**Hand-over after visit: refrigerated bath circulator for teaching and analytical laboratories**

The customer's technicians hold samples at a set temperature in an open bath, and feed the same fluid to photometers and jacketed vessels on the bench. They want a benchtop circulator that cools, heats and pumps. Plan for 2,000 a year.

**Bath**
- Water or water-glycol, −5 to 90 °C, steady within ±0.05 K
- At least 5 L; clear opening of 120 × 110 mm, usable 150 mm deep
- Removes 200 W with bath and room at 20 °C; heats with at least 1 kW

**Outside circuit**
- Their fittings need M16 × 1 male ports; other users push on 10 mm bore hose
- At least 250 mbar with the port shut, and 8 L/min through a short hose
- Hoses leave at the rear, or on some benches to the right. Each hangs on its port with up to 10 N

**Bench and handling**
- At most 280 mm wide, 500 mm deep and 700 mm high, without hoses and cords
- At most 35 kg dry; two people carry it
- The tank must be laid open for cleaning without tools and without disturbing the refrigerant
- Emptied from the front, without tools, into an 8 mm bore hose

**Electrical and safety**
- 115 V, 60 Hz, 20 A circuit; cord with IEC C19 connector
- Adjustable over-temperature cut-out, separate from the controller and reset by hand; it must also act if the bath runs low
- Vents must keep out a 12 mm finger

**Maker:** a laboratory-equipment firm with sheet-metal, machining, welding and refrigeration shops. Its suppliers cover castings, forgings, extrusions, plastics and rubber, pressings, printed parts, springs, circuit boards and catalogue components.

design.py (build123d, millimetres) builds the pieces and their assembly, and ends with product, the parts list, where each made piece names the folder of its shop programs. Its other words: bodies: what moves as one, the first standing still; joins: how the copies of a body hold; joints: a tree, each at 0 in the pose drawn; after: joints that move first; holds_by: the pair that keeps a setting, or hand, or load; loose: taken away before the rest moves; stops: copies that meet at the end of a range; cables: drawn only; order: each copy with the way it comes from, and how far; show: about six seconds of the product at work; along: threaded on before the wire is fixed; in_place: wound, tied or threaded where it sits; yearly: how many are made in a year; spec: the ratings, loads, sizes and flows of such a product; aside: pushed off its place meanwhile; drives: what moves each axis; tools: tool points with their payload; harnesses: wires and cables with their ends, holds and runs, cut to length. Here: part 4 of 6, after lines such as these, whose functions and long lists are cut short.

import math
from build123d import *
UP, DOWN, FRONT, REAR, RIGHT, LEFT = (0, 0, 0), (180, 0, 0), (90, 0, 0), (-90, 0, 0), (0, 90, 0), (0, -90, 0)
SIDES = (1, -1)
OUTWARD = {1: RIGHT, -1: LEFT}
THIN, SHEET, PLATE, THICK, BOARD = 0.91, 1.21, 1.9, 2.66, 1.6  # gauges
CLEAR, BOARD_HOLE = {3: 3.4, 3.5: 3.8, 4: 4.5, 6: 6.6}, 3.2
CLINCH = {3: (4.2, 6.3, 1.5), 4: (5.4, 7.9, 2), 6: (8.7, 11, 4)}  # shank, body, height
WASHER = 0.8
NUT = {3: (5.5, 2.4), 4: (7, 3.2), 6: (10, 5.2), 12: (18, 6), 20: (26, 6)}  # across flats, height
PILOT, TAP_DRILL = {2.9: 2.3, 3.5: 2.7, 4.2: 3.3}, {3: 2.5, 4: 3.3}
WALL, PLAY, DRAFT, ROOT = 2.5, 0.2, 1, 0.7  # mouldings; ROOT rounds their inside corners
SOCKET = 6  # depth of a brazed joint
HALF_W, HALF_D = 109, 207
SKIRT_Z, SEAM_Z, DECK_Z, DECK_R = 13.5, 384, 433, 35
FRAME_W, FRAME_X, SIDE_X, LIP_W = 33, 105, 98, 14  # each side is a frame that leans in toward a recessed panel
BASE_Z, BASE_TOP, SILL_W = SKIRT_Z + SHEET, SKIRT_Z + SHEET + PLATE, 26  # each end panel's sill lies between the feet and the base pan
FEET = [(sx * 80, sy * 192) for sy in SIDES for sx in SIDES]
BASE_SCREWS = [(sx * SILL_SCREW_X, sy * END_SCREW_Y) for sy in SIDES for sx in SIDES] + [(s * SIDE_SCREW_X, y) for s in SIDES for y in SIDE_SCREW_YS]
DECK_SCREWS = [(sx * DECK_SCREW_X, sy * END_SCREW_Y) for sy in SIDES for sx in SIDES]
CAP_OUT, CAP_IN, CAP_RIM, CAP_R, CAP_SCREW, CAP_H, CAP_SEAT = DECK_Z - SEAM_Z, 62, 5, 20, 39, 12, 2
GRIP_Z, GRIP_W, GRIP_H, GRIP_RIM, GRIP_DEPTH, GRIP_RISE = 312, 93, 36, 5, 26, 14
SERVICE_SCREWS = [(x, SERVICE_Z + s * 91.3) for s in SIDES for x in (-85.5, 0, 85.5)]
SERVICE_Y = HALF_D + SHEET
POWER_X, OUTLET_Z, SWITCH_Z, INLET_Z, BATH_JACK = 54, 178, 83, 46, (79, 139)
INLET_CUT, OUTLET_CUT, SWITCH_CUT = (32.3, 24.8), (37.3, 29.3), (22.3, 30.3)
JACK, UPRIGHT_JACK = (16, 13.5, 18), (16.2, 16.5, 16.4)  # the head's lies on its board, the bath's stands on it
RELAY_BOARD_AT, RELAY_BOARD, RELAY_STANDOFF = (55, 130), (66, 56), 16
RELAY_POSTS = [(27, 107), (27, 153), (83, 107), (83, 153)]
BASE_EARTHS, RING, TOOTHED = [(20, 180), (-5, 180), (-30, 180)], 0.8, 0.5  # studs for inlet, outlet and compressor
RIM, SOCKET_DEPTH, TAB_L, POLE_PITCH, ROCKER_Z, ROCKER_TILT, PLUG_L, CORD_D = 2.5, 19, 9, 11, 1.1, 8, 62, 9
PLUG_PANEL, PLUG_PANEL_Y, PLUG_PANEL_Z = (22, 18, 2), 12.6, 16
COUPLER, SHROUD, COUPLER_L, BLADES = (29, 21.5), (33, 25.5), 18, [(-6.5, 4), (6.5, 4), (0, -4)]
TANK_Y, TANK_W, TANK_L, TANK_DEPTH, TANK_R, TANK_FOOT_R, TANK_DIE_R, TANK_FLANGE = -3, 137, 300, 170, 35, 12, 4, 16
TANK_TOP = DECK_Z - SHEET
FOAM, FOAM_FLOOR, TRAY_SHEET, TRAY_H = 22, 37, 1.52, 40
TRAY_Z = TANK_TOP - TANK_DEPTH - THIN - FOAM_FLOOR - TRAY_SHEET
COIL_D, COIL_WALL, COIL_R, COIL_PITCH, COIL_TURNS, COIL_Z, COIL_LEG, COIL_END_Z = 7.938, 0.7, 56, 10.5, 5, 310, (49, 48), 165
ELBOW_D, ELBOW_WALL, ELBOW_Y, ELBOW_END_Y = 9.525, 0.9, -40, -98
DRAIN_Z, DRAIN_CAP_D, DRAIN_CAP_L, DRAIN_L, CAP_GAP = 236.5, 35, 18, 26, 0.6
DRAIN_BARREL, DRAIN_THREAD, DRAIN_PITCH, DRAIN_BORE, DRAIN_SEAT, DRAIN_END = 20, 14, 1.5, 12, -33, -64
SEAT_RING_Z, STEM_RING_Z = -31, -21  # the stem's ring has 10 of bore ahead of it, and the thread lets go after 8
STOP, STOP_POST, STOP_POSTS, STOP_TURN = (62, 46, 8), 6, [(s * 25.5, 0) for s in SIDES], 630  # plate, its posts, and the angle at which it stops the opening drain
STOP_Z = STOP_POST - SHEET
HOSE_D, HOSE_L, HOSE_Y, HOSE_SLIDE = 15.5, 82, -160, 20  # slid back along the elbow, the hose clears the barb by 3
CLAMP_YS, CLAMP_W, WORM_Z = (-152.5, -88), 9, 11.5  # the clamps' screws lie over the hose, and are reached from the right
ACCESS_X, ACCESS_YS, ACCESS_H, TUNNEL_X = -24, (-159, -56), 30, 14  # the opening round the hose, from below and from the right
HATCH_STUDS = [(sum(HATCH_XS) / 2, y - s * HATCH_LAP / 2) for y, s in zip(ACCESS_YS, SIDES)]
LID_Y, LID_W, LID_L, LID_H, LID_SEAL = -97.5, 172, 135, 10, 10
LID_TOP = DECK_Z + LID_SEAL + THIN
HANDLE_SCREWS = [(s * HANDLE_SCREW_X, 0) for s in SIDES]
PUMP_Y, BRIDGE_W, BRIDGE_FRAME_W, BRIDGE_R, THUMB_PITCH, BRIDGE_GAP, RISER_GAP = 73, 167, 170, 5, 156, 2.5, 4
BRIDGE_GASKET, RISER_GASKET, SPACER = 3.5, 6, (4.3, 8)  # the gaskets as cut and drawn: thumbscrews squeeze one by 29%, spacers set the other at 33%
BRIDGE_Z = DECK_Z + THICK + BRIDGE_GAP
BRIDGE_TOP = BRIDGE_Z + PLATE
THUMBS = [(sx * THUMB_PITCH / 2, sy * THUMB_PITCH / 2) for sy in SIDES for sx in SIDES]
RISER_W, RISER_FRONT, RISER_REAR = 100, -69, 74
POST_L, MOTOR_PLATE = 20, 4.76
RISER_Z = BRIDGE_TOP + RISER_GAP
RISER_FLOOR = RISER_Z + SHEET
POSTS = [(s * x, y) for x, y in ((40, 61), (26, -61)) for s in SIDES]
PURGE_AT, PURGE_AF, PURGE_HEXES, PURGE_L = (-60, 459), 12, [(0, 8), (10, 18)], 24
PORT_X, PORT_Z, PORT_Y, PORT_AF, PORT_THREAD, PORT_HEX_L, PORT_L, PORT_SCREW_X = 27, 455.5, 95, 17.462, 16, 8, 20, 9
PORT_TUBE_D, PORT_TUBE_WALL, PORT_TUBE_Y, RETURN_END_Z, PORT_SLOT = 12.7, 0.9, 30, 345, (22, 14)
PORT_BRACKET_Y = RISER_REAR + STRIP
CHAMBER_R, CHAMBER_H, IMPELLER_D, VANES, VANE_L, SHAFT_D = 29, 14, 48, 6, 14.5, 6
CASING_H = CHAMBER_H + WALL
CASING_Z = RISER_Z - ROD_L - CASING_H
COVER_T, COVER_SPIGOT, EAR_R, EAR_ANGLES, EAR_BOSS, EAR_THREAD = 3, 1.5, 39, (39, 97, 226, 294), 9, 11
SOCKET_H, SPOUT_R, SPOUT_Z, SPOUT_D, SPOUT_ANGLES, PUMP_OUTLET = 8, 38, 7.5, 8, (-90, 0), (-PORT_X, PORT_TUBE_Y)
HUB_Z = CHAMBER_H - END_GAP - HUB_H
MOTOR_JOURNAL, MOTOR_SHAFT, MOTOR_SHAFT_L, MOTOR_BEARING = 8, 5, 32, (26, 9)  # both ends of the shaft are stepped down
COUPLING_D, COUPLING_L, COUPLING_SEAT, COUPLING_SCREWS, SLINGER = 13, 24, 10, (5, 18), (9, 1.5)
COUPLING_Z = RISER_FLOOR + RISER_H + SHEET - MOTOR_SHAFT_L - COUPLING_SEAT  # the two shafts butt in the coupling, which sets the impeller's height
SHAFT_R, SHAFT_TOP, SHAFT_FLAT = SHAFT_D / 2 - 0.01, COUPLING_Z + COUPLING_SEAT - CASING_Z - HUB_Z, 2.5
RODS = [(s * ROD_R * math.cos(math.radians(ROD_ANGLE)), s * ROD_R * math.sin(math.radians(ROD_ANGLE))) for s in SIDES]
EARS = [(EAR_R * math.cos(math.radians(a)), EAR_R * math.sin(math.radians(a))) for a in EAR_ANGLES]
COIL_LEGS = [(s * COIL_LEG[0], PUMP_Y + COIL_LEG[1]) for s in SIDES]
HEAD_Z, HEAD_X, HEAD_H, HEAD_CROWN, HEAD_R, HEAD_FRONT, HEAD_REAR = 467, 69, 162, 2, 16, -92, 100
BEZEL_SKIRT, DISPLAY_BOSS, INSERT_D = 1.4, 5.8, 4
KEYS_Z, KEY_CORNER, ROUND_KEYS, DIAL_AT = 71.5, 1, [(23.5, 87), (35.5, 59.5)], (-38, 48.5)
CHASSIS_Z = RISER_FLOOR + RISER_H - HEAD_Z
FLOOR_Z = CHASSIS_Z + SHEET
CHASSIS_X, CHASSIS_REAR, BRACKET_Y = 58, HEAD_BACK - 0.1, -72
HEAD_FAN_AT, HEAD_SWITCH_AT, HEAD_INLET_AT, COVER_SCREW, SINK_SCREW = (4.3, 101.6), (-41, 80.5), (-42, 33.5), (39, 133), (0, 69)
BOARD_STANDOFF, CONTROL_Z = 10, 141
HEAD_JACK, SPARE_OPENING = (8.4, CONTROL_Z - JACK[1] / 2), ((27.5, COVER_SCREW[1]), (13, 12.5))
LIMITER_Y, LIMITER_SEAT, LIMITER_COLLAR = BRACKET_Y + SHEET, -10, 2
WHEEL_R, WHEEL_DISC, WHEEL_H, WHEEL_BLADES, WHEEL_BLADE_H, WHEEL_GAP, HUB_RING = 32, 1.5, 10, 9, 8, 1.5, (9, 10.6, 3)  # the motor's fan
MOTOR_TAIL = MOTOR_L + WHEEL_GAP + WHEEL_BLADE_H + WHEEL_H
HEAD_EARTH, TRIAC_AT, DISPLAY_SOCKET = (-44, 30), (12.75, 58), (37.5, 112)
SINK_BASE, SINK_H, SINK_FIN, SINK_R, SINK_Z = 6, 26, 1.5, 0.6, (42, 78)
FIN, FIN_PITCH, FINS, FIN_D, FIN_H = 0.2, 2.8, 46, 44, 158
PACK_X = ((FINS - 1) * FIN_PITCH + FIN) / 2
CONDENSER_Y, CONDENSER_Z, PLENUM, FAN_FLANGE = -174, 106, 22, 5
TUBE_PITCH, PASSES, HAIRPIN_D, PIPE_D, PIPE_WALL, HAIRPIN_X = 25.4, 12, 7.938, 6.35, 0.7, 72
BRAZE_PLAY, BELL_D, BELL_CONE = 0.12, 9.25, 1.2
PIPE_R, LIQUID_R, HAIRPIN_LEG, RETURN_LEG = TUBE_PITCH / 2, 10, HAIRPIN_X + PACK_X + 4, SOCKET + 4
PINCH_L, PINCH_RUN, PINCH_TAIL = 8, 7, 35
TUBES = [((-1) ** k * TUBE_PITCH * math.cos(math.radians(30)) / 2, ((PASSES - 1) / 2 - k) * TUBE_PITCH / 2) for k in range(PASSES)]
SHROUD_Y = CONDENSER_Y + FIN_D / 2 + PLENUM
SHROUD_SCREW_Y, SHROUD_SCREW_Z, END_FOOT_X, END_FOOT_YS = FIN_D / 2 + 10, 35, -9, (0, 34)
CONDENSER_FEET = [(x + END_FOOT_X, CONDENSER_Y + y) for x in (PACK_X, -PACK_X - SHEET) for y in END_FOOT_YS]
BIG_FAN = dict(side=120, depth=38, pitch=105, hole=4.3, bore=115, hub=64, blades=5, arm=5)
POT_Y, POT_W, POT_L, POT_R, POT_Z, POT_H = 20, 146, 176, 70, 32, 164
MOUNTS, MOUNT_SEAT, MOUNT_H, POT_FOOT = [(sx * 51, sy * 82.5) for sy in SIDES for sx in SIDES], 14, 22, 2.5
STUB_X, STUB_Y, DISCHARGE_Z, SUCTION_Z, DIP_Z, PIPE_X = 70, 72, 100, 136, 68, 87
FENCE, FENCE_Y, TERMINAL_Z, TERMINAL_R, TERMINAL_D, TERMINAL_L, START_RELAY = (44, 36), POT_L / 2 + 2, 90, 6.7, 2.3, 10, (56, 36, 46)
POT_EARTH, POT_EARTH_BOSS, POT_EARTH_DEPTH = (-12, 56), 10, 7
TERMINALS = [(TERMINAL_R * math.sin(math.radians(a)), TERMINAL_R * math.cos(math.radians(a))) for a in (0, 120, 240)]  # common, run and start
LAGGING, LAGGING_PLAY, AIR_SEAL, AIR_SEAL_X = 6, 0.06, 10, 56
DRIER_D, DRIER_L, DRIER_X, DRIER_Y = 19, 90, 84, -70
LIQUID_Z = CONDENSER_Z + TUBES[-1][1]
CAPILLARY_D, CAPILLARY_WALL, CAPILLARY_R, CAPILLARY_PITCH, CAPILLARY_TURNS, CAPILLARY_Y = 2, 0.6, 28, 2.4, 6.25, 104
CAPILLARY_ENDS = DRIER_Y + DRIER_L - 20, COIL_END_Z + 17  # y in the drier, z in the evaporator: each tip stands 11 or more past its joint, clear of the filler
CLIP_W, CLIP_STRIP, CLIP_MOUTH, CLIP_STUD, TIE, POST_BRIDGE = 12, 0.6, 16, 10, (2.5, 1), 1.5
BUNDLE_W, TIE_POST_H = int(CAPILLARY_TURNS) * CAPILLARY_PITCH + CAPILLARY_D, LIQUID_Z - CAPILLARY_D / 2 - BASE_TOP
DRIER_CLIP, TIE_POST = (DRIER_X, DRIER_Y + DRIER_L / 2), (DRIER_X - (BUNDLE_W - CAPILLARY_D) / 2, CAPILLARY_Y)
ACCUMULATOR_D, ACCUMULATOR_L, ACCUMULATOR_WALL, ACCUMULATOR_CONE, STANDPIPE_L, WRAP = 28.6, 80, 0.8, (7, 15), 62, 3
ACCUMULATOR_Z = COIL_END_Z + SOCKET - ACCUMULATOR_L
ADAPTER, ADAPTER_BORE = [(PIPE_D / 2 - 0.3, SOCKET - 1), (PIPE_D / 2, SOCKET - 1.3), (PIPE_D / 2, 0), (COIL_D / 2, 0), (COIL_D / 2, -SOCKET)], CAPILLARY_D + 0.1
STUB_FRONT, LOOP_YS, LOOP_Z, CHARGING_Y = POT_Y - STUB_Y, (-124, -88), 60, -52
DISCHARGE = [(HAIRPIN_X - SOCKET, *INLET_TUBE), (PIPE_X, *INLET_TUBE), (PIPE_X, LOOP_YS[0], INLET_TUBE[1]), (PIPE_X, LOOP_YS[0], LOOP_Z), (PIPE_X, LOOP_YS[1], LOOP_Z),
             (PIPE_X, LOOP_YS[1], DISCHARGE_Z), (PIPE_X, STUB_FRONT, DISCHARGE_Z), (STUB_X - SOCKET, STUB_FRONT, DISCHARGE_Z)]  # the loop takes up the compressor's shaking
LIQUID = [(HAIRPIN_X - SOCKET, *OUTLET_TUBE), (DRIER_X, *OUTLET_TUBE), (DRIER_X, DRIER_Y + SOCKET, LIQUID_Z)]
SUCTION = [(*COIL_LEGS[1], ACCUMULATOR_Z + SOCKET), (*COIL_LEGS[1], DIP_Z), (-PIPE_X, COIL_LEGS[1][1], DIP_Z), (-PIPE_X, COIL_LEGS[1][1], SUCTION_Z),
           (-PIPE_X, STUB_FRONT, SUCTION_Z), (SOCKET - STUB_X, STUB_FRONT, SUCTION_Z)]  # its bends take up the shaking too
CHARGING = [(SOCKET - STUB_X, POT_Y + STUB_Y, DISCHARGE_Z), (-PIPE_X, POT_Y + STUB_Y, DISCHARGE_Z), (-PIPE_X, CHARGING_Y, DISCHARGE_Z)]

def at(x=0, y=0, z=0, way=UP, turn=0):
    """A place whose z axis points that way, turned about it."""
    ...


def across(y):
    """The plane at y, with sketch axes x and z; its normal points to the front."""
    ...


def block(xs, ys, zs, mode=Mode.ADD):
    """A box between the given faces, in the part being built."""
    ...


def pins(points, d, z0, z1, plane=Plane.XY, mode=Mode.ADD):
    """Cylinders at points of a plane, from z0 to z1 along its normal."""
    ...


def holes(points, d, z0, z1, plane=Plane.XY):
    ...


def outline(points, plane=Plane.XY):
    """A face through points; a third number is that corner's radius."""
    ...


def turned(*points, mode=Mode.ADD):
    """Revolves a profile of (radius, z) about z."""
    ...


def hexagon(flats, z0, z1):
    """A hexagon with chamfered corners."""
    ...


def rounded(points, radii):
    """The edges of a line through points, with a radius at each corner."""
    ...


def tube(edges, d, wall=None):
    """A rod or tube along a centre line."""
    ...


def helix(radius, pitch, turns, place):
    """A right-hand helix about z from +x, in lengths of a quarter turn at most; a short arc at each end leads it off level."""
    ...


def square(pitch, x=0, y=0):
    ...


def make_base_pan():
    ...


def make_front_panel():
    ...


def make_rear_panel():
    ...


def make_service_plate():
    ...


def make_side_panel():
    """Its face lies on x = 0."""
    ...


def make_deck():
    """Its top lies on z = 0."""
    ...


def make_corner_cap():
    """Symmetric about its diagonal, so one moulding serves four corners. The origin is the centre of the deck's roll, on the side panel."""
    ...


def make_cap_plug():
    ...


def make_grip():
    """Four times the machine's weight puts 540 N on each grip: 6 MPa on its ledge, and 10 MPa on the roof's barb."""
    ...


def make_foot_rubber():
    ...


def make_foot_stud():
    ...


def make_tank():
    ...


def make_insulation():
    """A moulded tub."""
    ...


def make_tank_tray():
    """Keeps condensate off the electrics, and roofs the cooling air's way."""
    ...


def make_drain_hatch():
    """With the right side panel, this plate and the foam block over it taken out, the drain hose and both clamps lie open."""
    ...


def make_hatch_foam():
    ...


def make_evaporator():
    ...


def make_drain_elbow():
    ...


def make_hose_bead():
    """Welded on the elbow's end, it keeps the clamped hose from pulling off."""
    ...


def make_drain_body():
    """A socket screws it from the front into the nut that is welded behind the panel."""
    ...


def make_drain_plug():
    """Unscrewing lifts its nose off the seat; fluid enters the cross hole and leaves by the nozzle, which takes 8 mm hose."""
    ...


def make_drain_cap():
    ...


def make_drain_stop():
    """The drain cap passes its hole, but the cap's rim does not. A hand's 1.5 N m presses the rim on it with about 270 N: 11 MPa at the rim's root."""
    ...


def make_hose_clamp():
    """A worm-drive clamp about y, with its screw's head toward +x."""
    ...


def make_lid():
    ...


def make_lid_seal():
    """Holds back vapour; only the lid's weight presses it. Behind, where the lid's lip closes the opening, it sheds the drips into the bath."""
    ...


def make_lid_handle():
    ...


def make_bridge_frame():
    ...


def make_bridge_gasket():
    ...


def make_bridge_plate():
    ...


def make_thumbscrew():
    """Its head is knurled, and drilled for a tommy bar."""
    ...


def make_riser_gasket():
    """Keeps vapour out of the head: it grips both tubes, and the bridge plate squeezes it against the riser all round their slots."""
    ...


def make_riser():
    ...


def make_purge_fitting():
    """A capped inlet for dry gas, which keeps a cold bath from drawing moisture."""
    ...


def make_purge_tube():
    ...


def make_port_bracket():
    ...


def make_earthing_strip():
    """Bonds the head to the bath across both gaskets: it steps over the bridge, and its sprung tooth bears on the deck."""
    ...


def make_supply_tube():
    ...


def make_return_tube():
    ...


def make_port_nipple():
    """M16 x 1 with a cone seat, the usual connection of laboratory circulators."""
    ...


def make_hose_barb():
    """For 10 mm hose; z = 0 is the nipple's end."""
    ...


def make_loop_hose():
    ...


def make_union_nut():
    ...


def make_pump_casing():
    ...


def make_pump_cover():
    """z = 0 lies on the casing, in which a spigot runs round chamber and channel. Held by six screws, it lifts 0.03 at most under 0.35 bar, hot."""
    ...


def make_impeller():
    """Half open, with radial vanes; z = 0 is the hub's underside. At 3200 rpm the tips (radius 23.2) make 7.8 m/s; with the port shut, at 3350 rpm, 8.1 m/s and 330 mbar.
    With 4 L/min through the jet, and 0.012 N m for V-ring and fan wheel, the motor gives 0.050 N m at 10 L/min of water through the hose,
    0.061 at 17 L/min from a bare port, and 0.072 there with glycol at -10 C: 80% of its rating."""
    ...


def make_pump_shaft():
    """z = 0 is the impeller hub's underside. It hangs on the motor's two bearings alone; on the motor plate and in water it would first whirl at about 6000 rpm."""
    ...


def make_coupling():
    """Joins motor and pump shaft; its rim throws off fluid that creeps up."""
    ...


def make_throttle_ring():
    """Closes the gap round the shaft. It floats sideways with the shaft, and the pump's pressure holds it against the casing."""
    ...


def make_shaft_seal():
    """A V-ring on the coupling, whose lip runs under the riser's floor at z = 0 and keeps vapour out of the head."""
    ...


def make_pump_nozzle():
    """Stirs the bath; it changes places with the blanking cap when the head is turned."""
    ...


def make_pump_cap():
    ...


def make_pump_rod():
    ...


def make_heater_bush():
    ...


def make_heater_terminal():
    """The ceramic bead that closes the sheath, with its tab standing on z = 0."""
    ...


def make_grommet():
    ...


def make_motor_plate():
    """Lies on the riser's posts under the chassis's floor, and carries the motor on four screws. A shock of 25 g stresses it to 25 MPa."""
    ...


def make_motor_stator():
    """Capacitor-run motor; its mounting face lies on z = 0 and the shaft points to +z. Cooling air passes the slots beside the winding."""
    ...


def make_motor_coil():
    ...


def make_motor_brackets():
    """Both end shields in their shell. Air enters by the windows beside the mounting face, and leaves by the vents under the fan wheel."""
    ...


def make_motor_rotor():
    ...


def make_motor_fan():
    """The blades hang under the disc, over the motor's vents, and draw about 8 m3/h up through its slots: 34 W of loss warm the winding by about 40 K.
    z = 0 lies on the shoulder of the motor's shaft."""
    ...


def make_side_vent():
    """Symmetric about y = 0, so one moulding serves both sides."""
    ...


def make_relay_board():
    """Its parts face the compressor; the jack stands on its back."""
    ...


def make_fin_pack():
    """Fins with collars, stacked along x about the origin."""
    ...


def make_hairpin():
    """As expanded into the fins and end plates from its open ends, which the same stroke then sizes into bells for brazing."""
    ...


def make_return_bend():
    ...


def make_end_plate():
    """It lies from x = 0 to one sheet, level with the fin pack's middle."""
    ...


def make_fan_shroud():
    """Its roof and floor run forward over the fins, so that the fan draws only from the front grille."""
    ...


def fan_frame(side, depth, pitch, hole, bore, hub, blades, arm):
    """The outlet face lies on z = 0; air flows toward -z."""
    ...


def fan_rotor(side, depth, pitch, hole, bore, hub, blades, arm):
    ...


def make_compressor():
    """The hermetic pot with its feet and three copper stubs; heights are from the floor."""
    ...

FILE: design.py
def make_start_relay():
    """Its sprung sockets grip the compressor's three pins."""
    with BuildPart() as cover:
        Box(*START_RELAY, align=(Align.CENTER, Align.MIN, Align.CENTER))
        fillet(cover.edges().filter_by(Axis.Y) + cover.edges().group_by(Axis.Y)[-1], 4)
        holes(TERMINALS, TERMINAL_D - 0.08, -TERMINAL_L - 1, 0, Plane.XZ)
    return cover.part


def make_air_seal():
    """Foam tape behind the front grille, so that the fan draws no warm air round the condenser's edges. Its front lies on y = 0."""
    x, z = AIR_SEAL_X + AIR_SEAL, FIN_H / 2
    with BuildPart() as seal:
        block((-x, x), (0, AIR_SEAL), (2 - z, z))
        block((-AIR_SEAL_X, AIR_SEAL_X), (0, AIR_SEAL), (-z, z - AIR_SEAL), Mode.SUBTRACT)
    return seal.part


def make_compressor_mount():
    top = MOUNT_SEAT + POT_FOOT
    with BuildPart() as mount:
        turned((4.5, 0), (14, 0), (14, MOUNT_SEAT - 3), (12, MOUNT_SEAT), (8, MOUNT_SEAT), (8, top), (10, top), (8.5, MOUNT_H), (4.5, MOUNT_H))
    return mount.part


def make_drier():  # without its sieve and screens
    r = DRIER_D / 2
    with BuildPart() as drier:
        turned((PIPE_D / 2 + 0.05, 0), (4, 0), (4, 8), (r, 18), (r, DRIER_L - 20), (2, DRIER_L - 8), (2, DRIER_L), (CAPILLARY_D / 2 + 0.05, DRIER_L),
               (CAPILLARY_D / 2 + 0.05, DRIER_L - 8.5), (r - 0.7, DRIER_L - 20.5), (r - 0.7, 18.5), (PIPE_D / 2 + 0.05, 8.5))
    return drier.part


def make_drier_clip():
    """Of spring steel, which bears the heat of brazing. A nut holds it on a stud of the base pan, and the drier snaps in from above."""
    z = LIQUID_Z - BASE_TOP
    with BuildPart() as clip:
        for grow, mode in ((CLIP_STRIP, Mode.ADD), (0, Mode.SUBTRACT)):
            pins([(0, z)], DRIER_D - 0.08 + 2 * grow, -CLIP_W / 2, CLIP_W / 2, Plane.XZ, mode)
            block((-CLIP_W / 2 - grow, CLIP_W / 2 + grow), (-CLIP_W / 2, CLIP_W / 2), (CLIP_STRIP - grow, z), mode)
        block((-CLIP_MOUTH / 2, CLIP_MOUTH / 2), (-CLIP_W, CLIP_W), (z, z + DRIER_D), Mode.SUBTRACT)
        holes([(0, 0)], CLEAR[4], 0, CLIP_STRIP)
    return clip.part


def make_tie_post():
    """The capillary's coil is tied down on its bridge."""
    under = TIE_POST_H - POST_BRIDGE
    with BuildPart() as post:
        Box(BUNDLE_W, CLIP_W, TIE_POST_H, align=(Align.CENTER, Align.CENTER, Align.MIN))
        block((-BUNDLE_W, BUNDLE_W), (-TIE[0], TIE[0]), (under - 2 * TIE[1], under), Mode.SUBTRACT)
        holes([(0, 0)], 4, 0, CLIP_STUD - 1)
    return post.part


def make_capillary_tie():
    """z = 0 is the top of its post."""
    (wide, thick), x = TIE, BUNDLE_W / 2
    with BuildPart() as tie:
        block((-x - thick, x + thick), (-wide / 2, wide / 2), (-POST_BRIDGE - thick, CAPILLARY_D + thick))
        fillet(tie.edges().filter_by(Axis.Y), thick)
        block((x + thick, x + 4 * thick), (-wide / 2 - thick, wide / 2 + thick), (-POST_BRIDGE, CAPILLARY_D))  # head
        block((-x, x), (-wide, wide), (-POST_BRIDGE, CAPILLARY_D), Mode.SUBTRACT)
    return tie.part


def accumulator_side(grow):
    """The accumulator's inside as (radius, z) from outlet to inlet, grown outward."""
    (neck, cone), outlet, inlet, r = ACCUMULATOR_CONE, PIPE_D / 2 + 0.05, COIL_D / 2 + 0.05, ACCUMULATOR_D / 2 - ACCUMULATOR_WALL
    neck, cone = neck - grow / 2, cone - grow / 2
    return [(x + grow, z) for x, z in ((outlet, 0), (outlet, neck), (r, cone), (r, ACCUMULATOR_L - cone), (inlet, ACCUMULATOR_L - neck), (inlet, ACCUMULATOR_L))]


def make_accumulator():  # without its inlet baffle and the standpipe's oil hole
    """Holds 26 cm3 of liquid round its standpipe; with the evaporator's 60 cm3 that is more than the whole charge, 79 cm3."""
    inside = accumulator_side(0)
    bore = inside[0][0]
    with BuildPart() as accumulator:
        turned(*accumulator_side(ACCUMULATOR_WALL), *inside[::-1])
        add(sleeve(2 * bore, 2 * (bore + PIPE_WALL), STANDPIPE_L))
    return accumulator.part


def make_accumulator_wrap():
    with BuildPart() as wrap:
        turned(*accumulator_side(ACCUMULATOR_WALL + WRAP), *accumulator_side(ACCUMULATOR_WALL + LAGGING_PLAY / 2)[::-1])
    return wrap.part


def pipe_line(points, radius=PIPE_R):
    """A centre line through points of the cabinet, with its origin at the first."""
    return rounded([Vector(*p) - Vector(*points[0]) for p in points], radius)


def pipe(points, radius=PIPE_R):
    return tube(pipe_line(points, radius), PIPE_D, PIPE_WALL)


def make_discharge_tube():
    return pipe(DISCHARGE)


def make_liquid_tube():
    return pipe(LIQUID, LIQUID_R)


def make_suction_tube():
    return pipe(SUCTION)


def make_suction_sleeve():
    """It covers the suction tube from the accumulator to the last bend."""
    points = [(*COIL_LEGS[1], ACCUMULATOR_Z), *SUCTION[1:-2], (-PIPE_X, STUB_FRONT + PIPE_R, SUCTION_Z)]
    return tube(pipe_line(points), PIPE_D + LAGGING_PLAY + 2 * LAGGING, LAGGING)


def make_leg_sleeve():
    return sleeve(COIL_D + LAGGING_PLAY, COIL_D + LAGGING_PLAY + 2 * LAGGING, TRAY_Z - COIL_END_Z - SOCKET)


def charging_blank():
    return pipe(CHARGING)


def make_charging_tube():
    """It is brazed in open, and its tail takes the coupler for leak test, evacuation and charge. Then it is pinched shut behind the coupler, and its mouth is brazed over."""
    end, flat = Vector(*CHARGING[-1]) - Vector(*CHARGING[0]), math.pi * (PIPE_D - PIPE_WALL) / 2 - PIPE_WALL
    middle, reach = at(end.X, end.Y + PINCH_TAIL + PINCH_RUN + PINCH_L / 2, end.Z, FRONT), PINCH_L / 2 + PINCH_RUN
    with BuildPart() as pinch:
        for wall, mode in ((0, Mode.ADD), (PIPE_WALL, Mode.SUBTRACT)):
            with BuildSketch(Plane.XY.offset(PINCH_L / 2)):
                SlotCenterToCenter(flat, 2 * (PIPE_WALL - wall) + 0.05)
            with BuildSketch(Plane.XY.offset(reach)):
                SlotCenterToCenter(0.05, PIPE_D - 2 * wall)
            loft(mode=mode)
        with BuildSketch():
            SlotCenterToCenter(flat, 2 * PIPE_WALL + 0.05)
        extrude(amount=PINCH_L / 2)
        mirror(about=Plane.XY)
    with BuildPart() as charging:
        add(charging_blank())
        holes([(0, 0)], 2 * PIPE_D, -reach, reach, Plane(middle))
        add(middle * pinch.part)
    return charging.part


def capillary_line():
    """From the drier's outlet, which is its origin, through a coil beside the compressor to the evaporator."""
    start = Vector(DRIER_X, CAPILLARY_ENDS[0], LIQUID_Z)
    place = at(0, CAPILLARY_Y - start.Y, CAPILLARY_R) * Plane((0, 0, 0), (0, 0, -1), (-1, 0, 0)).location
    wound = [e.mirror(Plane.XZ).moved(place) for e in helix(CAPILLARY_R, CAPILLARY_PITCH, CAPILLARY_TURNS, at())]
    end = Vector(*COIL_LEGS[0], CAPILLARY_ENDS[1]) - start
    corner = wound[-1] @ 1 + (wound[-1] % 1) * (DISCHARGE_Z - LIQUID_Z - CAPILLARY_R)
    return [Edge.make_line((0, 0, 0), wound[0] @ 0), *wound, *rounded([wound[-1] @ 1, corner, (end.X, end.Y, corner.Z), end], 8)]


def make_capillary():
    return tube(capillary_line(), CAPILLARY_D, CAPILLARY_WALL)


def make_capillary_adapter():
    with BuildPart() as adapter:
        turned((ADAPTER_BORE / 2, ADAPTER[0][1]), *ADAPTER, (ADAPTER_BORE / 2, ADAPTER[-1][1]))
    return adapter.part


# ---------------------------------------------------------------- sockets, switches and plugs; z = 0 is the panel's face


def snap_in(cut, rim, depth, tabs):
    """The body of a snap-in unit: rim, barbs behind the panel and 6.3 mm tabs."""
    w, h = cut[0] - 0.3, cut[1] - 0.3
    with BuildPart() as body:
        with BuildSketch():
            RectangleRounded(*rim, 2.5)
        extrude(amount=RIM)
        chamfer(body.edges().group_by(Axis.Z)[-1], 0.6)
        block((-w / 2, w / 2), (-h / 2, h / 2), (-depth, 0))
        for s in SIDES:
            extrude(outline([(s * h / 2, -SHEET), (s * (h / 2 + 0.7), -SHEET - 0.1), (s * h / 2, -9)], Plane.YZ), 4, both=True)
        for x, y in tabs:
            block((x - 3.15, x + 3.15), (y - 0.4, y + 0.4), (-depth - TAB_L, -depth))
    return body.part


def coupler(size, z0, z1, mode=Mode.ADD):
    with BuildSketch(Plane.XY.offset(z0), mode=Mode.PRIVATE) as section:
        RectangleRounded(*size, 4)
    extrude(section.sketch, z1 - z0, mode=mode)


def blades(z0, z1, mode=Mode.ADD):
    """The three blades, or the sprung slots that grip them."""
    half = 1 if mode == Mode.ADD else 0.97
    for x, y in BLADES:
        block((x - 2.5, x + 2.5), (y - half, y + half), (z0, z1), mode)


def make_inlet():
    """IEC 60320 C20."""
    with BuildPart() as inlet:
        add(snap_in(INLET_CUT, (37, 30), SOCKET_DEPTH, BLADES))
        coupler(COUPLER, RIM - COUPLER_L, RIM, Mode.SUBTRACT)
        blades(RIM - COUPLER_L, -2)
    return inlet.part


def make_outlet():
    """IEC 60320 sheet J."""
    with BuildPart() as outlet:
        add(snap_in(OUTLET_CUT, (42, 35), SOCKET_DEPTH, BLADES))
        coupler(SHROUD, RIM - COUPLER_L, RIM, Mode.SUBTRACT)
        coupler(COUPLER, RIM - COUPLER_L, RIM)
        blades(RIM - COUPLER_L + 2, RIM, Mode.SUBTRACT)
    return outlet.part


def plug_body():
    """A moulded grip with a sunk panel in each broad face, and a ribbed bend guard; z = 0 is the socket's mouth."""
    with BuildPart() as body:
        for z, w, h, r in ((0, 34, 27, 4), (30, 33, 26, 5), (40, 19, 19, 7), (PLUG_L, 15, 15, 7)):
            with BuildSketch(Plane.XY.offset(z)):
                RectangleRounded(w, h, r)
        loft(ruled=True)
        for s in SIDES:
            with BuildSketch(across(s * PLUG_PANEL_Y)):
                with Locations((0, PLUG_PANEL_Z)):
                    RectangleRounded(*PLUG_PANEL)
            extrude(amount=-s * WALL, mode=Mode.SUBTRACT)
        with BuildSketch(*[Plane.XY.offset(z) for z in (42, 47, 52)]):
            Rectangle(22, 22)
            Circle(6, mode=Mode.SUBTRACT)
            Rectangle(3, 22, mode=Mode.SUBTRACT)
            Rectangle(22, 3, mode=Mode.SUBTRACT)
        extrude(amount=2, mode=Mode.SUBTRACT)
    return body.part


def make_c19_plug():
    with BuildPart() as plug:
        add(plug_body())
        coupler(COUPLER, 0.5 - COUPLER_L, 0)
        blades(-COUPLER_L, -2, Mode.SUBTRACT)
    return plug.part


def make_c20_plug():
    with BuildPart() as plug:
        add(plug_body())
        coupler(SHROUD, 0.5 - COUPLER_L, 0)
        coupler(COUPLER, -COUPLER_L, 0, Mode.SUBTRACT)
        blades(4 - COUPLER_L, 0)
    return plug.part


def make_switch_housing():
    with BuildPart() as housing:
        add(snap_in(SWITCH_CUT, (29, 36), SOCKET_DEPTH, square(POLE_PITCH)))
        block((-10, 10), (-13, 13), (-6, RIM), Mode.SUBTRACT)
        holes([(0, ROCKER_Z)], 1.3, -10.6, 10.6, Plane.YZ)
    return housing.part


def make_switch_rocker():
    """Level, about its pivot."""
    with BuildPart() as rocker:
        with BuildSketch(Plane.YZ):
            Circle(12.7)
            with Locations((0, 3)):
                Rectangle(26, 10, mode=Mode.INTERSECT)
            with Locations((0, 43)):
                Circle(40, mode=Mode.SUBTRACT)
        extrude(amount=9.85, both=True)
        pins([(0, 0)], 1.2, -10.5, 10.5, Plane.YZ)
    return rocker.part


def rj45_jack(wide, high, deep):
    """RJ45, IEC 60603-7; its mouth lies on z = 0."""
    with BuildPart() as jack:
        block((-wide / 2, wide / 2), (-high / 2, high / 2), (-deep, 0))
        block((-5.95, 5.95), (-4.5, 2.5), (-14, 0), Mode.SUBTRACT)
        block((-3.1, 3.1), (2.5, 5.5), (-14, 0), Mode.SUBTRACT)
    return jack.part


# ---------------------------------------------------------------- standard parts


def pan_screw(d, length):
    """ISO 7045, or a tapping screw where d is a tapping size."""
    head, high = {3: (5.6, 2.4), 4: (8, 3.1), 2.9: (5.5, 2.4), 3.5: (6.6, 2.9), 4.2: (8, 3.5)}[d]
    tip, lead = (0.1 * d, 0.8 * d) if d in PILOT else (0.38 * d, 0.12 * d)
    with BuildPart() as screw:
        with BuildSketch(Plane.XZ):
            with BuildLine():
                Polyline((0.3 * head, high), (0, high), (0, -length), (tip, -length), (d / 2, lead - length), (d / 2, 0), (head / 2, 0), (head / 2, 0.45 * high))
                SagittaArc((head / 2, 0.45 * high), (0.3 * head, high), -0.08 * high)
            make_face()
        revolve(axis=Axis.Z)
        for plane in (Plane.XZ, Plane.YZ):
            extrude(outline([(-0.27 * head, high), (0.27 * head, high), (0.08 * head, 0.3 * high), (-0.08 * head, 0.3 * high)], plane), 0.11 * d, both=True, mode=Mode.SUBTRACT)
    return screw.part


def socket_screw(d, length):
    head, key = {3: (5.5, 2.5), 4: (7, 3)}[d]
    with BuildPart() as screw:
        turned((0, -length), (0.38 * d, -length), (d / 2, 0.12 * d - length), (d / 2, 0), (head / 2, 0), (head / 2, 0.9 * d), (0.45 * head, d), (0, d))
        with BuildSketch(Plane.XY.offset(d)):
            RegularPolygon(key / 2, 6, major_radius=False)
        extrude(amount=-0.55 * d, mode=Mode.SUBTRACT)
    return screw.part


def hex_screw(d, length):
    with BuildPart() as screw:
        add(hexagon(NUT[d][0], 0, 0.7 * d))
        turned((0, -length), (0.38 * d, -length), (d / 2, 0.12 * d - length), (d / 2, 0), (0, 0))
    return screw.part


def make_set_screw():
    with BuildPart() as screw:
        turned((0, -4), (1.15, -4), (1.5, -3.64), (1.5, 0), (0, 0))
        with BuildSketch():
            RegularPolygon(0.75, 6, major_radius=False)
        extrude(amount=-1.56, mode=Mode.SUBTRACT)
    return screw.part


def hex_nut(d, flats=None, high=None):
    with BuildPart() as nut:
        add(hexagon(flats or NUT[d][0], 0, high or NUT[d][1]))
        holes([(0, 0)], d, 0, high or NUT[d][1])
    return nut.part


def lock_nut(d):
    (flats, high), top = NUT[d], {4: 5, 6: 7}[d]
    with BuildPart() as nut:
        add(hex_nut(d))
        turned((d / 2, high), (0.47 * flats, high), (0.47 * flats, top - 0.07 * flats), (0.4 * flats, top), (d / 2, top))
    return nut.part


def clinch_nut(d):
    shank, body, high = CLINCH[d]
    with BuildPart() as nut:
        turned((d / 2, -0.9), (shank / 2, -0.9), (shank / 2, 0), (body / 2, 0), (body / 2, high), (d / 2, high))
    return nut.part


def clinch_stud(d, length):
    with BuildPart() as stud:
        turned((0, 0), (d / 2, 0), (d / 2, length - 0.11 * d), (0.39 * d, length), (0, length))
    return stud.part


def sleeve(bore, outside, length):
    with BuildPart() as ring:
        turned((bore / 2, 0), (outside / 2, 0), (outside / 2, length), (bore / 2, length))
    return ring.part


def make_hub_ring():
    with BuildPart() as ring:
        add(sleeve(*HUB_RING))
        block((0, HUB_RING[1]), (-0.3, 0.3), (0, HUB_RING[2]), Mode.SUBTRACT)
    return ring.part


def make_toothed_washer():
    with BuildPart() as washer:
        add(sleeve(4.3, 8, TOOTHED))
        with PolarLocations(4, 8):
            Box(2, 1, 2 * TOOTHED, mode=Mode.SUBTRACT)
    return washer.part


def make_hexagon_standoff():
    up, flats = (Align.CENTER, Align.CENTER, Align.MIN), NUT[3][0]
    with BuildPart() as standoff:
        Cylinder(0.59 * flats, BOARD_STANDOFF, align=up)
        chamfer(standoff.edges().filter_by(GeomType.CIRCLE), 0.08 * flats)
        with BuildSketch():
            RegularPolygon(flats / 2, 6, major_radius=False, rotation=30)
        extrude(amount=BOARD_STANDOFF, mode=Mode.INTERSECT)
        with Locations((0, 0, 0), (0, 0, BOARD_STANDOFF / 2)):
            Cylinder(3 / 2, BOARD_STANDOFF / 2, align=up, mode=Mode.SUBTRACT)
    return standoff.part


def make_blind_standoff():  # without the hexagon head that sinks into the sheet
    with BuildPart() as standoff:
        pins([(0, 0)], CLINCH[3][0], 0, RELAY_STANDOFF)
        holes([(0, 0)], 3, RELAY_STANDOFF / 2, RELAY_STANDOFF)
    return standoff.part


def o_ring(bore, cord):
    with BuildPart() as ring:
        Torus((bore + cord) / 2, cord / 2)
    return ring.part


# ---------------------------------------------------------------- places

HEAD, AXIS = at(0, PUMP_Y, HEAD_Z), at(0, PUMP_Y)
DRAIN, CONDENSER = at(0, -HALF_D, DRAIN_Z, FRONT), at(0, CONDENSER_Y, CONDENSER_Z)
CONDENSER_FAN = at(0, SHROUD_Y + BIG_FAN["depth"], CONDENSER_Z, FRONT)
EARTH_BOSS = at(POT_EARTH[0], POT_Y + FENCE_Y, POT_EARTH[1], REAR)
HEAD_FAN = HEAD * at(HEAD_FAN_AT[0], CHASSIS_REAR - SHEET, HEAD_FAN_AT[1], FRONT)
MOTOR, PUMP = HEAD * at(z=FLOOR_Z, way=DOWN), AXIS * at(z=CASING_Z)
LIMITER = HEAD * at(DIAL_AT[0], LIMITER_Y, DIAL_AT[1], FRONT)
TRIAC = HEAD * at(TRIAC_AT[0], CHASSIS_REAR - SHEET - SINK_BASE, TRIAC_AT[1], FRONT)
PORTS = [AXIS * at(-s * PORT_X, PORT_Y, PORT_Z, REAR, 30) for s in SIDES]  # supply, return
NOZZLE, SPARE_SPOUT = [PUMP * at(turn=a) * at(SPOUT_R, 0, SPOUT_Z, RIGHT) for a in SPOUT_ANGLES]
OUTLET = at(POWER_X, SERVICE_Y, OUTLET_Z, REAR)
INLETS = [at(POWER_X, SERVICE_Y, INLET_Z, REAR, 180), HEAD * at(HEAD_INLET_AT[0], CHASSIS_REAR, HEAD_INLET_AT[1], REAR, -90)]
SWITCHES = [at(POWER_X, SERVICE_Y, SWITCH_Z, REAR), HEAD * at(HEAD_SWITCH_AT[0], CHASSIS_REAR, HEAD_SWITCH_AT[1], REAR)]
JACKS = [at(BATH_JACK[0], SERVICE_Y - RELAY_STANDOFF + UPRIGHT_JACK[2], BATH_JACK[1], REAR), HEAD * at(HEAD_JACK[0], CHASSIS_REAR, HEAD_JACK[1], REAR)]
CAPS = [Plane((sx * SIDE_X, sy * (HALF_D - DECK_R), DECK_Z - DECK_R), (0, -sy, 0) if sx == sy else (0, 0, -1), (sx, 0, 0)).location for sx in SIDES for sy in SIDES]
CAP_SCREWS = [cap * at(CAP_SCREW - DECK_R, CAP_SCREW - DECK_R) for cap in CAPS]


def between_tubes(k, x, way):
    """The place of a U that joins condenser tubes k and k + 1."""
    a, b = (Vector(x, *TUBES[i]) for i in (k, k + 1))
    return CONDENSER * Plane((a + b) / 2, (a - b).cross(Vector(way, 0, 0)), (way, 0, 0)).location


def point(place, z=0):
    """A point on the z axis of a place."""
    return [round(v, 3) for v in (place * at(z=z)).position]


if __name__ == "__main__":
    clinch = {d: clinch_nut(d) for d in CLINCH}
    m3x6, m3x8, m4x6, m4x8, m4x12, m4x16, m4x25 = (pan_screw(*size) for size in ((3, 6), (3, 8), (4, 6), (4, 8), (4, 12), (4, 16), (4, 25)))
    tapping_29, tapping_35, tapping_42, handle_screw = pan_screw(2.9, 8), pan_screw(3.5, 9.5), pan_screw(4.2, 9.5), pan_screw(2.9, 9.5)

    socket_m3, socket_m4, fan_screw, hex_m4 = socket_screw(3, 6), socket_screw(4, 8), socket_screw(4, 10), hex_screw(4, 8)
    nut_m4, nut_m12, lock_m4, lock_m6 = hex_nut(4), hex_nut(12), lock_nut(4), lock_nut(6)
    stop_post = sleeve(3, CLINCH[3][0], STOP_POST)
    weld_nut, post, set_screw, insert = hex_nut(4, 9, 3.5), hex_nut(4, 7, POST_L), make_set_screw(), sleeve(3, INSERT_D, -5)
    short_standoff, long_standoff, riser_spacer, bushing = make_hexagon_standoff(), make_blind_standoff(), sleeve(*SPACER, RISER_GAP), sleeve(PIPE_D + BRAZE_PLAY, HAIRPIN_D, SOCKET)
    mount, mount_stud, mount_sleeve, mount_washer = make_compressor_mount(), clinch_stud(6, 35), sleeve(6.4, 9, MOUNT_H), sleeve(6.4, 18, 1.6)
    earth_stud, clip_stud, toothed_washer, washer_m4, leg_sleeve = clinch_stud(4, 12), clinch_stud(4, CLIP_STUD), make_toothed_washer(), sleeve(4.3, 9, WASHER), make_leg_sleeve()
    foot, foot_stud, side_panel, cap, cap_plug, grip = make_foot_rubber(), make_foot_stud(), make_side_panel(), make_corner_cap(), make_cap_plug(), make_grip()
    hairpin, return_bend, end_plate, hose_clamp, heater_bush, heater_terminal = make_hairpin(), make_return_bend(), make_end_plate(), make_hose_clamp(), make_heater_bush(), make_heater_terminal()
    thumbscrew, nipple, barb, union_nut, rod, grommet = make_thumbscrew(), make_port_nipple(), make_hose_barb(), make_union_nut(), make_pump_rod(), make_grommet()
    side_vent, inlet, c19_plug, switch, rocker = make_side_vent(), make_inlet(), make_c19_plug(), make_switch_housing(), make_switch_rocker()
    assembly = Compound(children=[
        at(z=BASE_Z) * make_base_pan(),  # Base pan-1
        *[at(*p, BASE_TOP) * clinch[6] for p in FEET],  # Foot nut
        *[at(*p, SKIRT_Z) * foot for p in FEET],  # Foot
        *[at(*p, SKIRT_Z) * foot_stud for p in FEET],  # Foot stud
        *[at(*p, BASE_TOP) * clinch[4] for p in BASE_SCREWS],  # Base nut
        *[at(*p, SKIRT_Z, DOWN) * toothed_washer for p in BASE_SCREWS],  # Base washer
        *[at(*p, SKIRT_Z - TOOTHED, DOWN) * m4x8 for p in BASE_SCREWS],  # Base screw
        *[at(*p, BASE_Z) * earth_stud for p in BASE_EARTHS],  # Earth stud
        *[at(*p, BASE_TOP) * toothed_washer for p in BASE_EARTHS],  # Earth washer
        *[at(*p, BASE_TOP + TOOTHED + RING) * nut_m4 for p in BASE_EARTHS],  # Earth nut
        at(y=-HALF_D) * make_front_panel(),  # Front panel-1
        at(y=HALF_D, turn=180) * make_rear_panel(),  # Rear panel-1
        *[at(turn=a) * at(0, -HALF_D, GRIP_Z, FRONT) * grip for a in (0, 180)],  # Grip
        *[at(turn=a) * at(SIDE_X) * side_panel for a in (0, 180)],  # Side panel
        *[place * cap for place in CAPS],  # Corner cap
        *[place * at(z=-2 * SHEET, way=DOWN) * clinch[3] for place in CAP_SCREWS],  # Corner nut
        *[place * at(z=CAP_SEAT) * m3x8 for place in CAP_SCREWS],  # Corner screw
        *[place * at(z=CAP_SEAT) * cap_plug for place in CAP_SCREWS],  # Cap plug
        at(z=DECK_Z) * make_deck(),  # Deck-1
        *[at(*p, SEAM_Z - SHEET, DOWN) * clinch[4] for p in DECK_SCREWS],  # Deck nut
        *[at(*p, SEAM_Z + SHEET) * hex_m4 for p in DECK_SCREWS],  # Deck screw

        at(y=HALF_D) * make_service_plate(),  # Service plate-1
        *[at(x, HALF_D - SHEET, z, FRONT) * clinch[4] for x, z in SERVICE_SCREWS],  # Service nut
        *[at(x, SERVICE_Y, z, REAR) * m4x8 for x, z in SERVICE_SCREWS],  # Service screw
        *[at(x, SERVICE_Y, z, FRONT) * long_standoff for x, z in RELAY_POSTS],  # Relay standoff
        at(RELAY_BOARD_AT[0], SERVICE_Y - RELAY_STANDOFF, RELAY_BOARD_AT[1], FRONT) * make_relay_board(),  # Relay board-1
        *[at(x, SERVICE_Y - RELAY_STANDOFF - BOARD, z, FRONT) * m3x6 for x, z in RELAY_POSTS],  # Relay screw
        OUTLET * make_outlet(),  # Power outlet-1
        *[place * inlet for place in INLETS],  # Power inlet
        *[place * switch for place in SWITCHES],  # Switch housing
        *[place * at(z=ROCKER_Z) * Rot(-ROCKER_TILT, 0, 0) * rocker for place in SWITCHES],  # Switch rocker
        JACKS[0] * rj45_jack(*UPRIGHT_JACK),  # Bath jack-1
        JACKS[1] * rj45_jack(*JACK),  # Control jack-1
        *[place * at(z=RIM) * c19_plug for place in INLETS],  # C19 plug
        OUTLET * at(z=RIM) * make_c20_plug(),  # C20 plug-1

        at(0, TANK_Y, TANK_TOP) * make_tank(),  # Tank-1
        at(0, TANK_Y, TANK_TOP) * make_insulation(),  # Insulation-1
        at(0, TANK_Y, TRAY_Z) * make_tank_tray(),  # Tank tray-1
        *[at(*p, TRAY_Z + TRAY_SHEET, DOWN) * clip_stud for p in HATCH_STUDS],  # Hatch stud
        at(TUNNEL_X, sum(ACCESS_YS) / 2, TRAY_Z) * make_hatch_foam(),  # Hatch foam-1
        at(z=TRAY_Z - SHEET) * make_drain_hatch(),  # Drain hatch-1
        *[at(*p, TRAY_Z - SHEET, DOWN) * lock_m4 for p in HATCH_STUDS],  # Hatch nut
        *[AXIS * at(*p, TANK_TOP - THIN, DOWN, 30) * weld_nut for p in THUMBS],  # Weld nut
        AXIS * at(z=COIL_Z) * make_evaporator(),  # Evaporator-1
        at(0, ELBOW_Y, DRAIN_Z) * make_drain_elbow(),  # Drain elbow-1
        at(0, ELBOW_END_Y, DRAIN_Z, REAR) * make_hose_bead(),  # Hose bead-1
        at(0, HOSE_Y, DRAIN_Z, REAR) * sleeve(9.5, HOSE_D, HOSE_L),  # Drain hose-1
        *[at(0, y, DRAIN_Z) * hose_clamp for y in CLAMP_YS],  # Hose clamp
        DRAIN * make_drain_body(),  # Drain body-1
        DRAIN * at(z=-SHEET, way=DOWN) * hex_nut(DRAIN_BARREL),  # Drain nut-1
        DRAIN * make_drain_plug(),  # Drain plug-1
        DRAIN * make_drain_cap(),  # Drain cap-1
        DRAIN * at(z=SEAT_RING_Z) * o_ring(6, 2),  # Seat ring-1
        DRAIN * at(z=STEM_RING_Z) * o_ring(9.5, 1.5),  # Stem ring-1
        *[DRAIN * at(*p, -SHEET) * stop_post for p in STOP_POSTS],  # Stop post
        DRAIN * at(z=STOP_Z) * make_drain_stop(),  # Drain stop-1
        *[DRAIN * at(*p, STOP_Z + PLATE) * m3x6 for p in STOP_POSTS],  # Stop screw

        at(0, LID_Y, LID_TOP, DOWN) * make_lid(),  # Lid-1
        at(0, LID_Y, DECK_Z) * make_lid_seal(),  # Lid seal-1
        at(0, LID_Y, LID_TOP) * make_lid_handle(),  # Lid handle-1
        *[at(x, LID_Y + y, LID_TOP - THIN, DOWN) * handle_screw for x, y in HANDLE_SCREWS],  # Handle screw

        CONDENSER * make_fin_pack(),  # Fin pack-1
        at(0, SHEET - HALF_D, CONDENSER_Z) * make_air_seal(),  # Air seal-1
        *[CONDENSER * at(x) * end_plate for x in (PACK_X, -PACK_X - SHEET)],  # End plate
        *[between_tubes(k, HAIRPIN_X, -1) * hairpin for k in range(0, PASSES, 2)],  # Hairpin
        *[between_tubes(k, HAIRPIN_X - SOCKET, 1) * return_bend for k in range(1, PASSES - 1, 2)],  # Return bend
        *[at(*line[0], RIGHT) * bushing for line in (DISCHARGE, LIQUID)],  # Tube bushing
        *[at(*p, BASE_Z, DOWN) * tapping_42 for p in CONDENSER_FEET],  # Condenser screw
        at(0, SHROUD_Y, CONDENSER_Z, FRONT) * make_fan_shroud(),  # Fan shroud-1
        *[CONDENSER * at(s * (PACK_X + SHEET), SHROUD_SCREW_Y, up * SHROUD_SCREW_Z, OUTWARD[s]) * tapping_35 for s in SIDES for up in SIDES],  # Shroud screw
        CONDENSER_FAN * fan_frame(**BIG_FAN),  # Condenser fan frame-1
        CONDENSER_FAN * fan_rotor(**BIG_FAN),  # Condenser fan rotor-1
        *[CONDENSER_FAN * at(*p, BIG_FAN["depth"] + SHEET) * clinch[4] for p in square(BIG_FAN["pitch"])],  # Shroud nut
        *[CONDENSER_FAN * at(*p, BIG_FAN["depth"] - FAN_FLANGE, DOWN) * fan_screw for p in square(BIG_FAN["pitch"])],  # Condenser fan screw
        at(y=POT_Y) * make_compressor(),  # Compressor-1
        at(0, POT_Y + FENCE_Y, TERMINAL_Z) * make_start_relay(),  # Start relay-1
        EARTH_BOSS * toothed_washer,  # Compressor earth washer-1
        EARTH_BOSS * at(z=TOOTHED + RING) * m4x6,  # Compressor earth screw-1
        *[at(x, POT_Y + y, BASE_Z) * mount_stud for x, y in MOUNTS],  # Mount stud
        *[at(x, POT_Y + y, BASE_TOP) * mount for x, y in MOUNTS],  # Compressor mount
        *[at(x, POT_Y + y, BASE_TOP) * mount_sleeve for x, y in MOUNTS],  # Mount sleeve
        *[at(x, POT_Y + y, BASE_TOP + MOUNT_H) * mount_washer for x, y in MOUNTS],  # Mount washer
        *[at(x, POT_Y + y, BASE_TOP + MOUNT_H + 1.6) * lock_m6 for x, y in MOUNTS],  # Mount nut
        at(*DISCHARGE[0]) * make_discharge_tube(),  # Discharge tube-1
        at(*LIQUID[0]) * make_liquid_tube(),  # Liquid tube-1
        at(DRIER_X, DRIER_Y, LIQUID_Z, REAR) * make_drier(),  # Drier-1
        at(DRIER_X, CAPILLARY_ENDS[0], LIQUID_Z) * make_capillary(),  # Capillary-1
        *[at(*p, BASE_Z) * clip_stud for p in (DRIER_CLIP, TIE_POST)],  # Clip stud
        at(*DRIER_CLIP, BASE_TOP) * make_drier_clip(),  # Drier clip-1
        at(*DRIER_CLIP, BASE_TOP + CLIP_STRIP) * nut_m4,  # Clip nut-1
        at(*TIE_POST, BASE_TOP) * make_tie_post(),  # Tie post-1
        at(*TIE_POST, BASE_TOP + TIE_POST_H) * make_capillary_tie(),  # Capillary tie-1
        at(*COIL_LEGS[1], ACCUMULATOR_Z) * make_accumulator(),  # Accumulator-1
        at(*COIL_LEGS[1], ACCUMULATOR_Z) * make_accumulator_wrap(),  # Accumulator wrap-1
        at(*COIL_LEGS[0], COIL_END_Z) * make_capillary_adapter(),  # Capillary adapter-1
        at(*SUCTION[0]) * make_suction_tube(),  # Suction tube-1
        at(*COIL_LEGS[1], ACCUMULATOR_Z) * make_suction_sleeve(),  # Suction sleeve-1
        *[at(*p, COIL_END_Z + SOCKET) * leg_sleeve for p in COIL_LEGS],  # Leg sleeve
        at(*CHARGING[0]) * make_charging_tube(),  # Charging tube-1

        AXIS * at(z=DECK_Z) * make_bridge_frame(),  # Bridge frame-1
        AXIS * at(z=BRIDGE_Z - BRIDGE_GASKET) * make_bridge_gasket(),  # Bridge gasket-1
        AXIS * at(z=BRIDGE_Z) * make_bridge_plate(),  # Bridge plate-1
        *[AXIS * at(*p, BRIDGE_TOP) * thumbscrew for p in THUMBS],  # Thumbscrew
        AXIS * at(z=RISER_Z + PLAY - RISER_GASKET) * make_riser_gasket(),  # Riser gasket-1
        *[AXIS * at(*p, BRIDGE_TOP) * riser_spacer for p in POSTS],  # Riser spacer
        AXIS * at(z=RISER_Z) * make_riser(),  # Riser-1
        AXIS * at(SHEET - RISER_W / 2, *PURGE_AT, RIGHT) * clinch[6],  # Purge nut-1
        AXIS * at(-RISER_W / 2, *PURGE_AT, LEFT) * make_purge_fitting(),  # Purge fitting-1
        AXIS * make_purge_tube(),  # Purge tube-1
        *[AXIS * at(*p, RISER_FLOOR) * post for p in POSTS],  # Riser post
        *[AXIS * at(*p, BRIDGE_Z, DOWN) * m4x16 for p in POSTS],  # Bridge screw
        *[HEAD * at(*p, FLOOR_Z) * m4x12 for p in POSTS],  # Chassis screw
        AXIS * make_earthing_strip(),  # Earthing strip-1
        AXIS * at(0, PORT_BRACKET_Y, PORT_Z) * make_port_bracket(),  # Port bracket-1
        *[AXIS * at(s * PORT_SCREW_X, RISER_REAR - SHEET, PORT_Z, FRONT) * clinch[4] for s in SIDES],  # Riser nut
        *[AXIS * at(s * PORT_SCREW_X, PORT_BRACKET_Y + PLATE, PORT_Z, REAR) * washer_m4 for s in SIDES],  # Port washer
        *[AXIS * at(s * PORT_SCREW_X, PORT_BRACKET_Y + PLATE + WASHER, PORT_Z, REAR) * socket_m4 for s in SIDES],  # Port screw
        AXIS * at(-PORT_X, PORT_TUBE_Y, PORT_Z) * make_supply_tube(),  # Supply tube-1
        AXIS * at(PORT_X, PORT_TUBE_Y, PORT_Z) * make_return_tube(),  # Return tube-1
        *[place * nipple for place in PORTS],  # Port nipple
        *[place * at(z=PORT_L) * barb for place in PORTS],  # Hose barb
        *[place * at(z=PORT_L) * union_nut for place in PORTS],  # Union nut
        AXIS * make_loop_hose(),  # Loop hose-1

        PUMP * make_pump_casing(),  # Pump casing-1
        PUMP * make_pump_cover(),  # Pump cover-1
        NOZZLE * make_pump_nozzle(),  # Pump nozzle-1
        SPARE_SPOUT * make_pump_cap(),  # Pump cap-1
        *[PUMP * at(*p, CASING_H) * rod for p in RODS],  # Pump rod
        *[PUMP * at(*p, -COVER_T, DOWN) * m4x25 for p in RODS],  # Pump screw
        *[PUMP * at(*p, -COVER_T, DOWN) * m4x12 for p in EARS],  # Pump cover screw
        *[AXIS * at(*p, RISER_FLOOR) * m4x8 for p in RODS],  # Rod screw
        PUMP * at(z=HUB_Z) * make_impeller(),  # Impeller-1
        PUMP * at(z=HUB_Z, way=DOWN) * lock_m4,  # Impeller nut-1
        PUMP * at(z=HUB_Z) * make_pump_shaft(),  # Pump shaft-1
        AXIS * at(z=COUPLING_Z) * make_coupling(),  # Coupling-1
        AXIS * at(z=RISER_Z) * make_shaft_seal(),  # Shaft seal-1
        PUMP * at(z=CHAMBER_H) * make_throttle_ring(),  # Throttle ring-1
        *[AXIS * at(x + 4, 0, COUPLING_Z + z, RIGHT) * set_screw for x, z in zip((SHAFT_FLAT, MOTOR_SHAFT / 2), COUPLING_SCREWS)],  # Set screw
        MOTOR * make_motor_stator(),  # Motor stator-1
        MOTOR * make_motor_coil(),  # Motor coil-1
        MOTOR * make_motor_brackets(),  # Motor brackets-1
        MOTOR * make_motor_rotor(),  # Motor rotor-1
        HEAD * at(z=FLOOR_Z + MOTOR_TAIL - WHEEL_H) * make_motor_fan(),  # Motor fan wheel-1
        MOTOR * at(z=-MOTOR_TAIL) * make_hub_ring(),  # Hub ring-1
        HEAD * at(z=CHASSIS_Z - MOTOR_PLATE) * make_motor_plate(),  # Motor plate-1
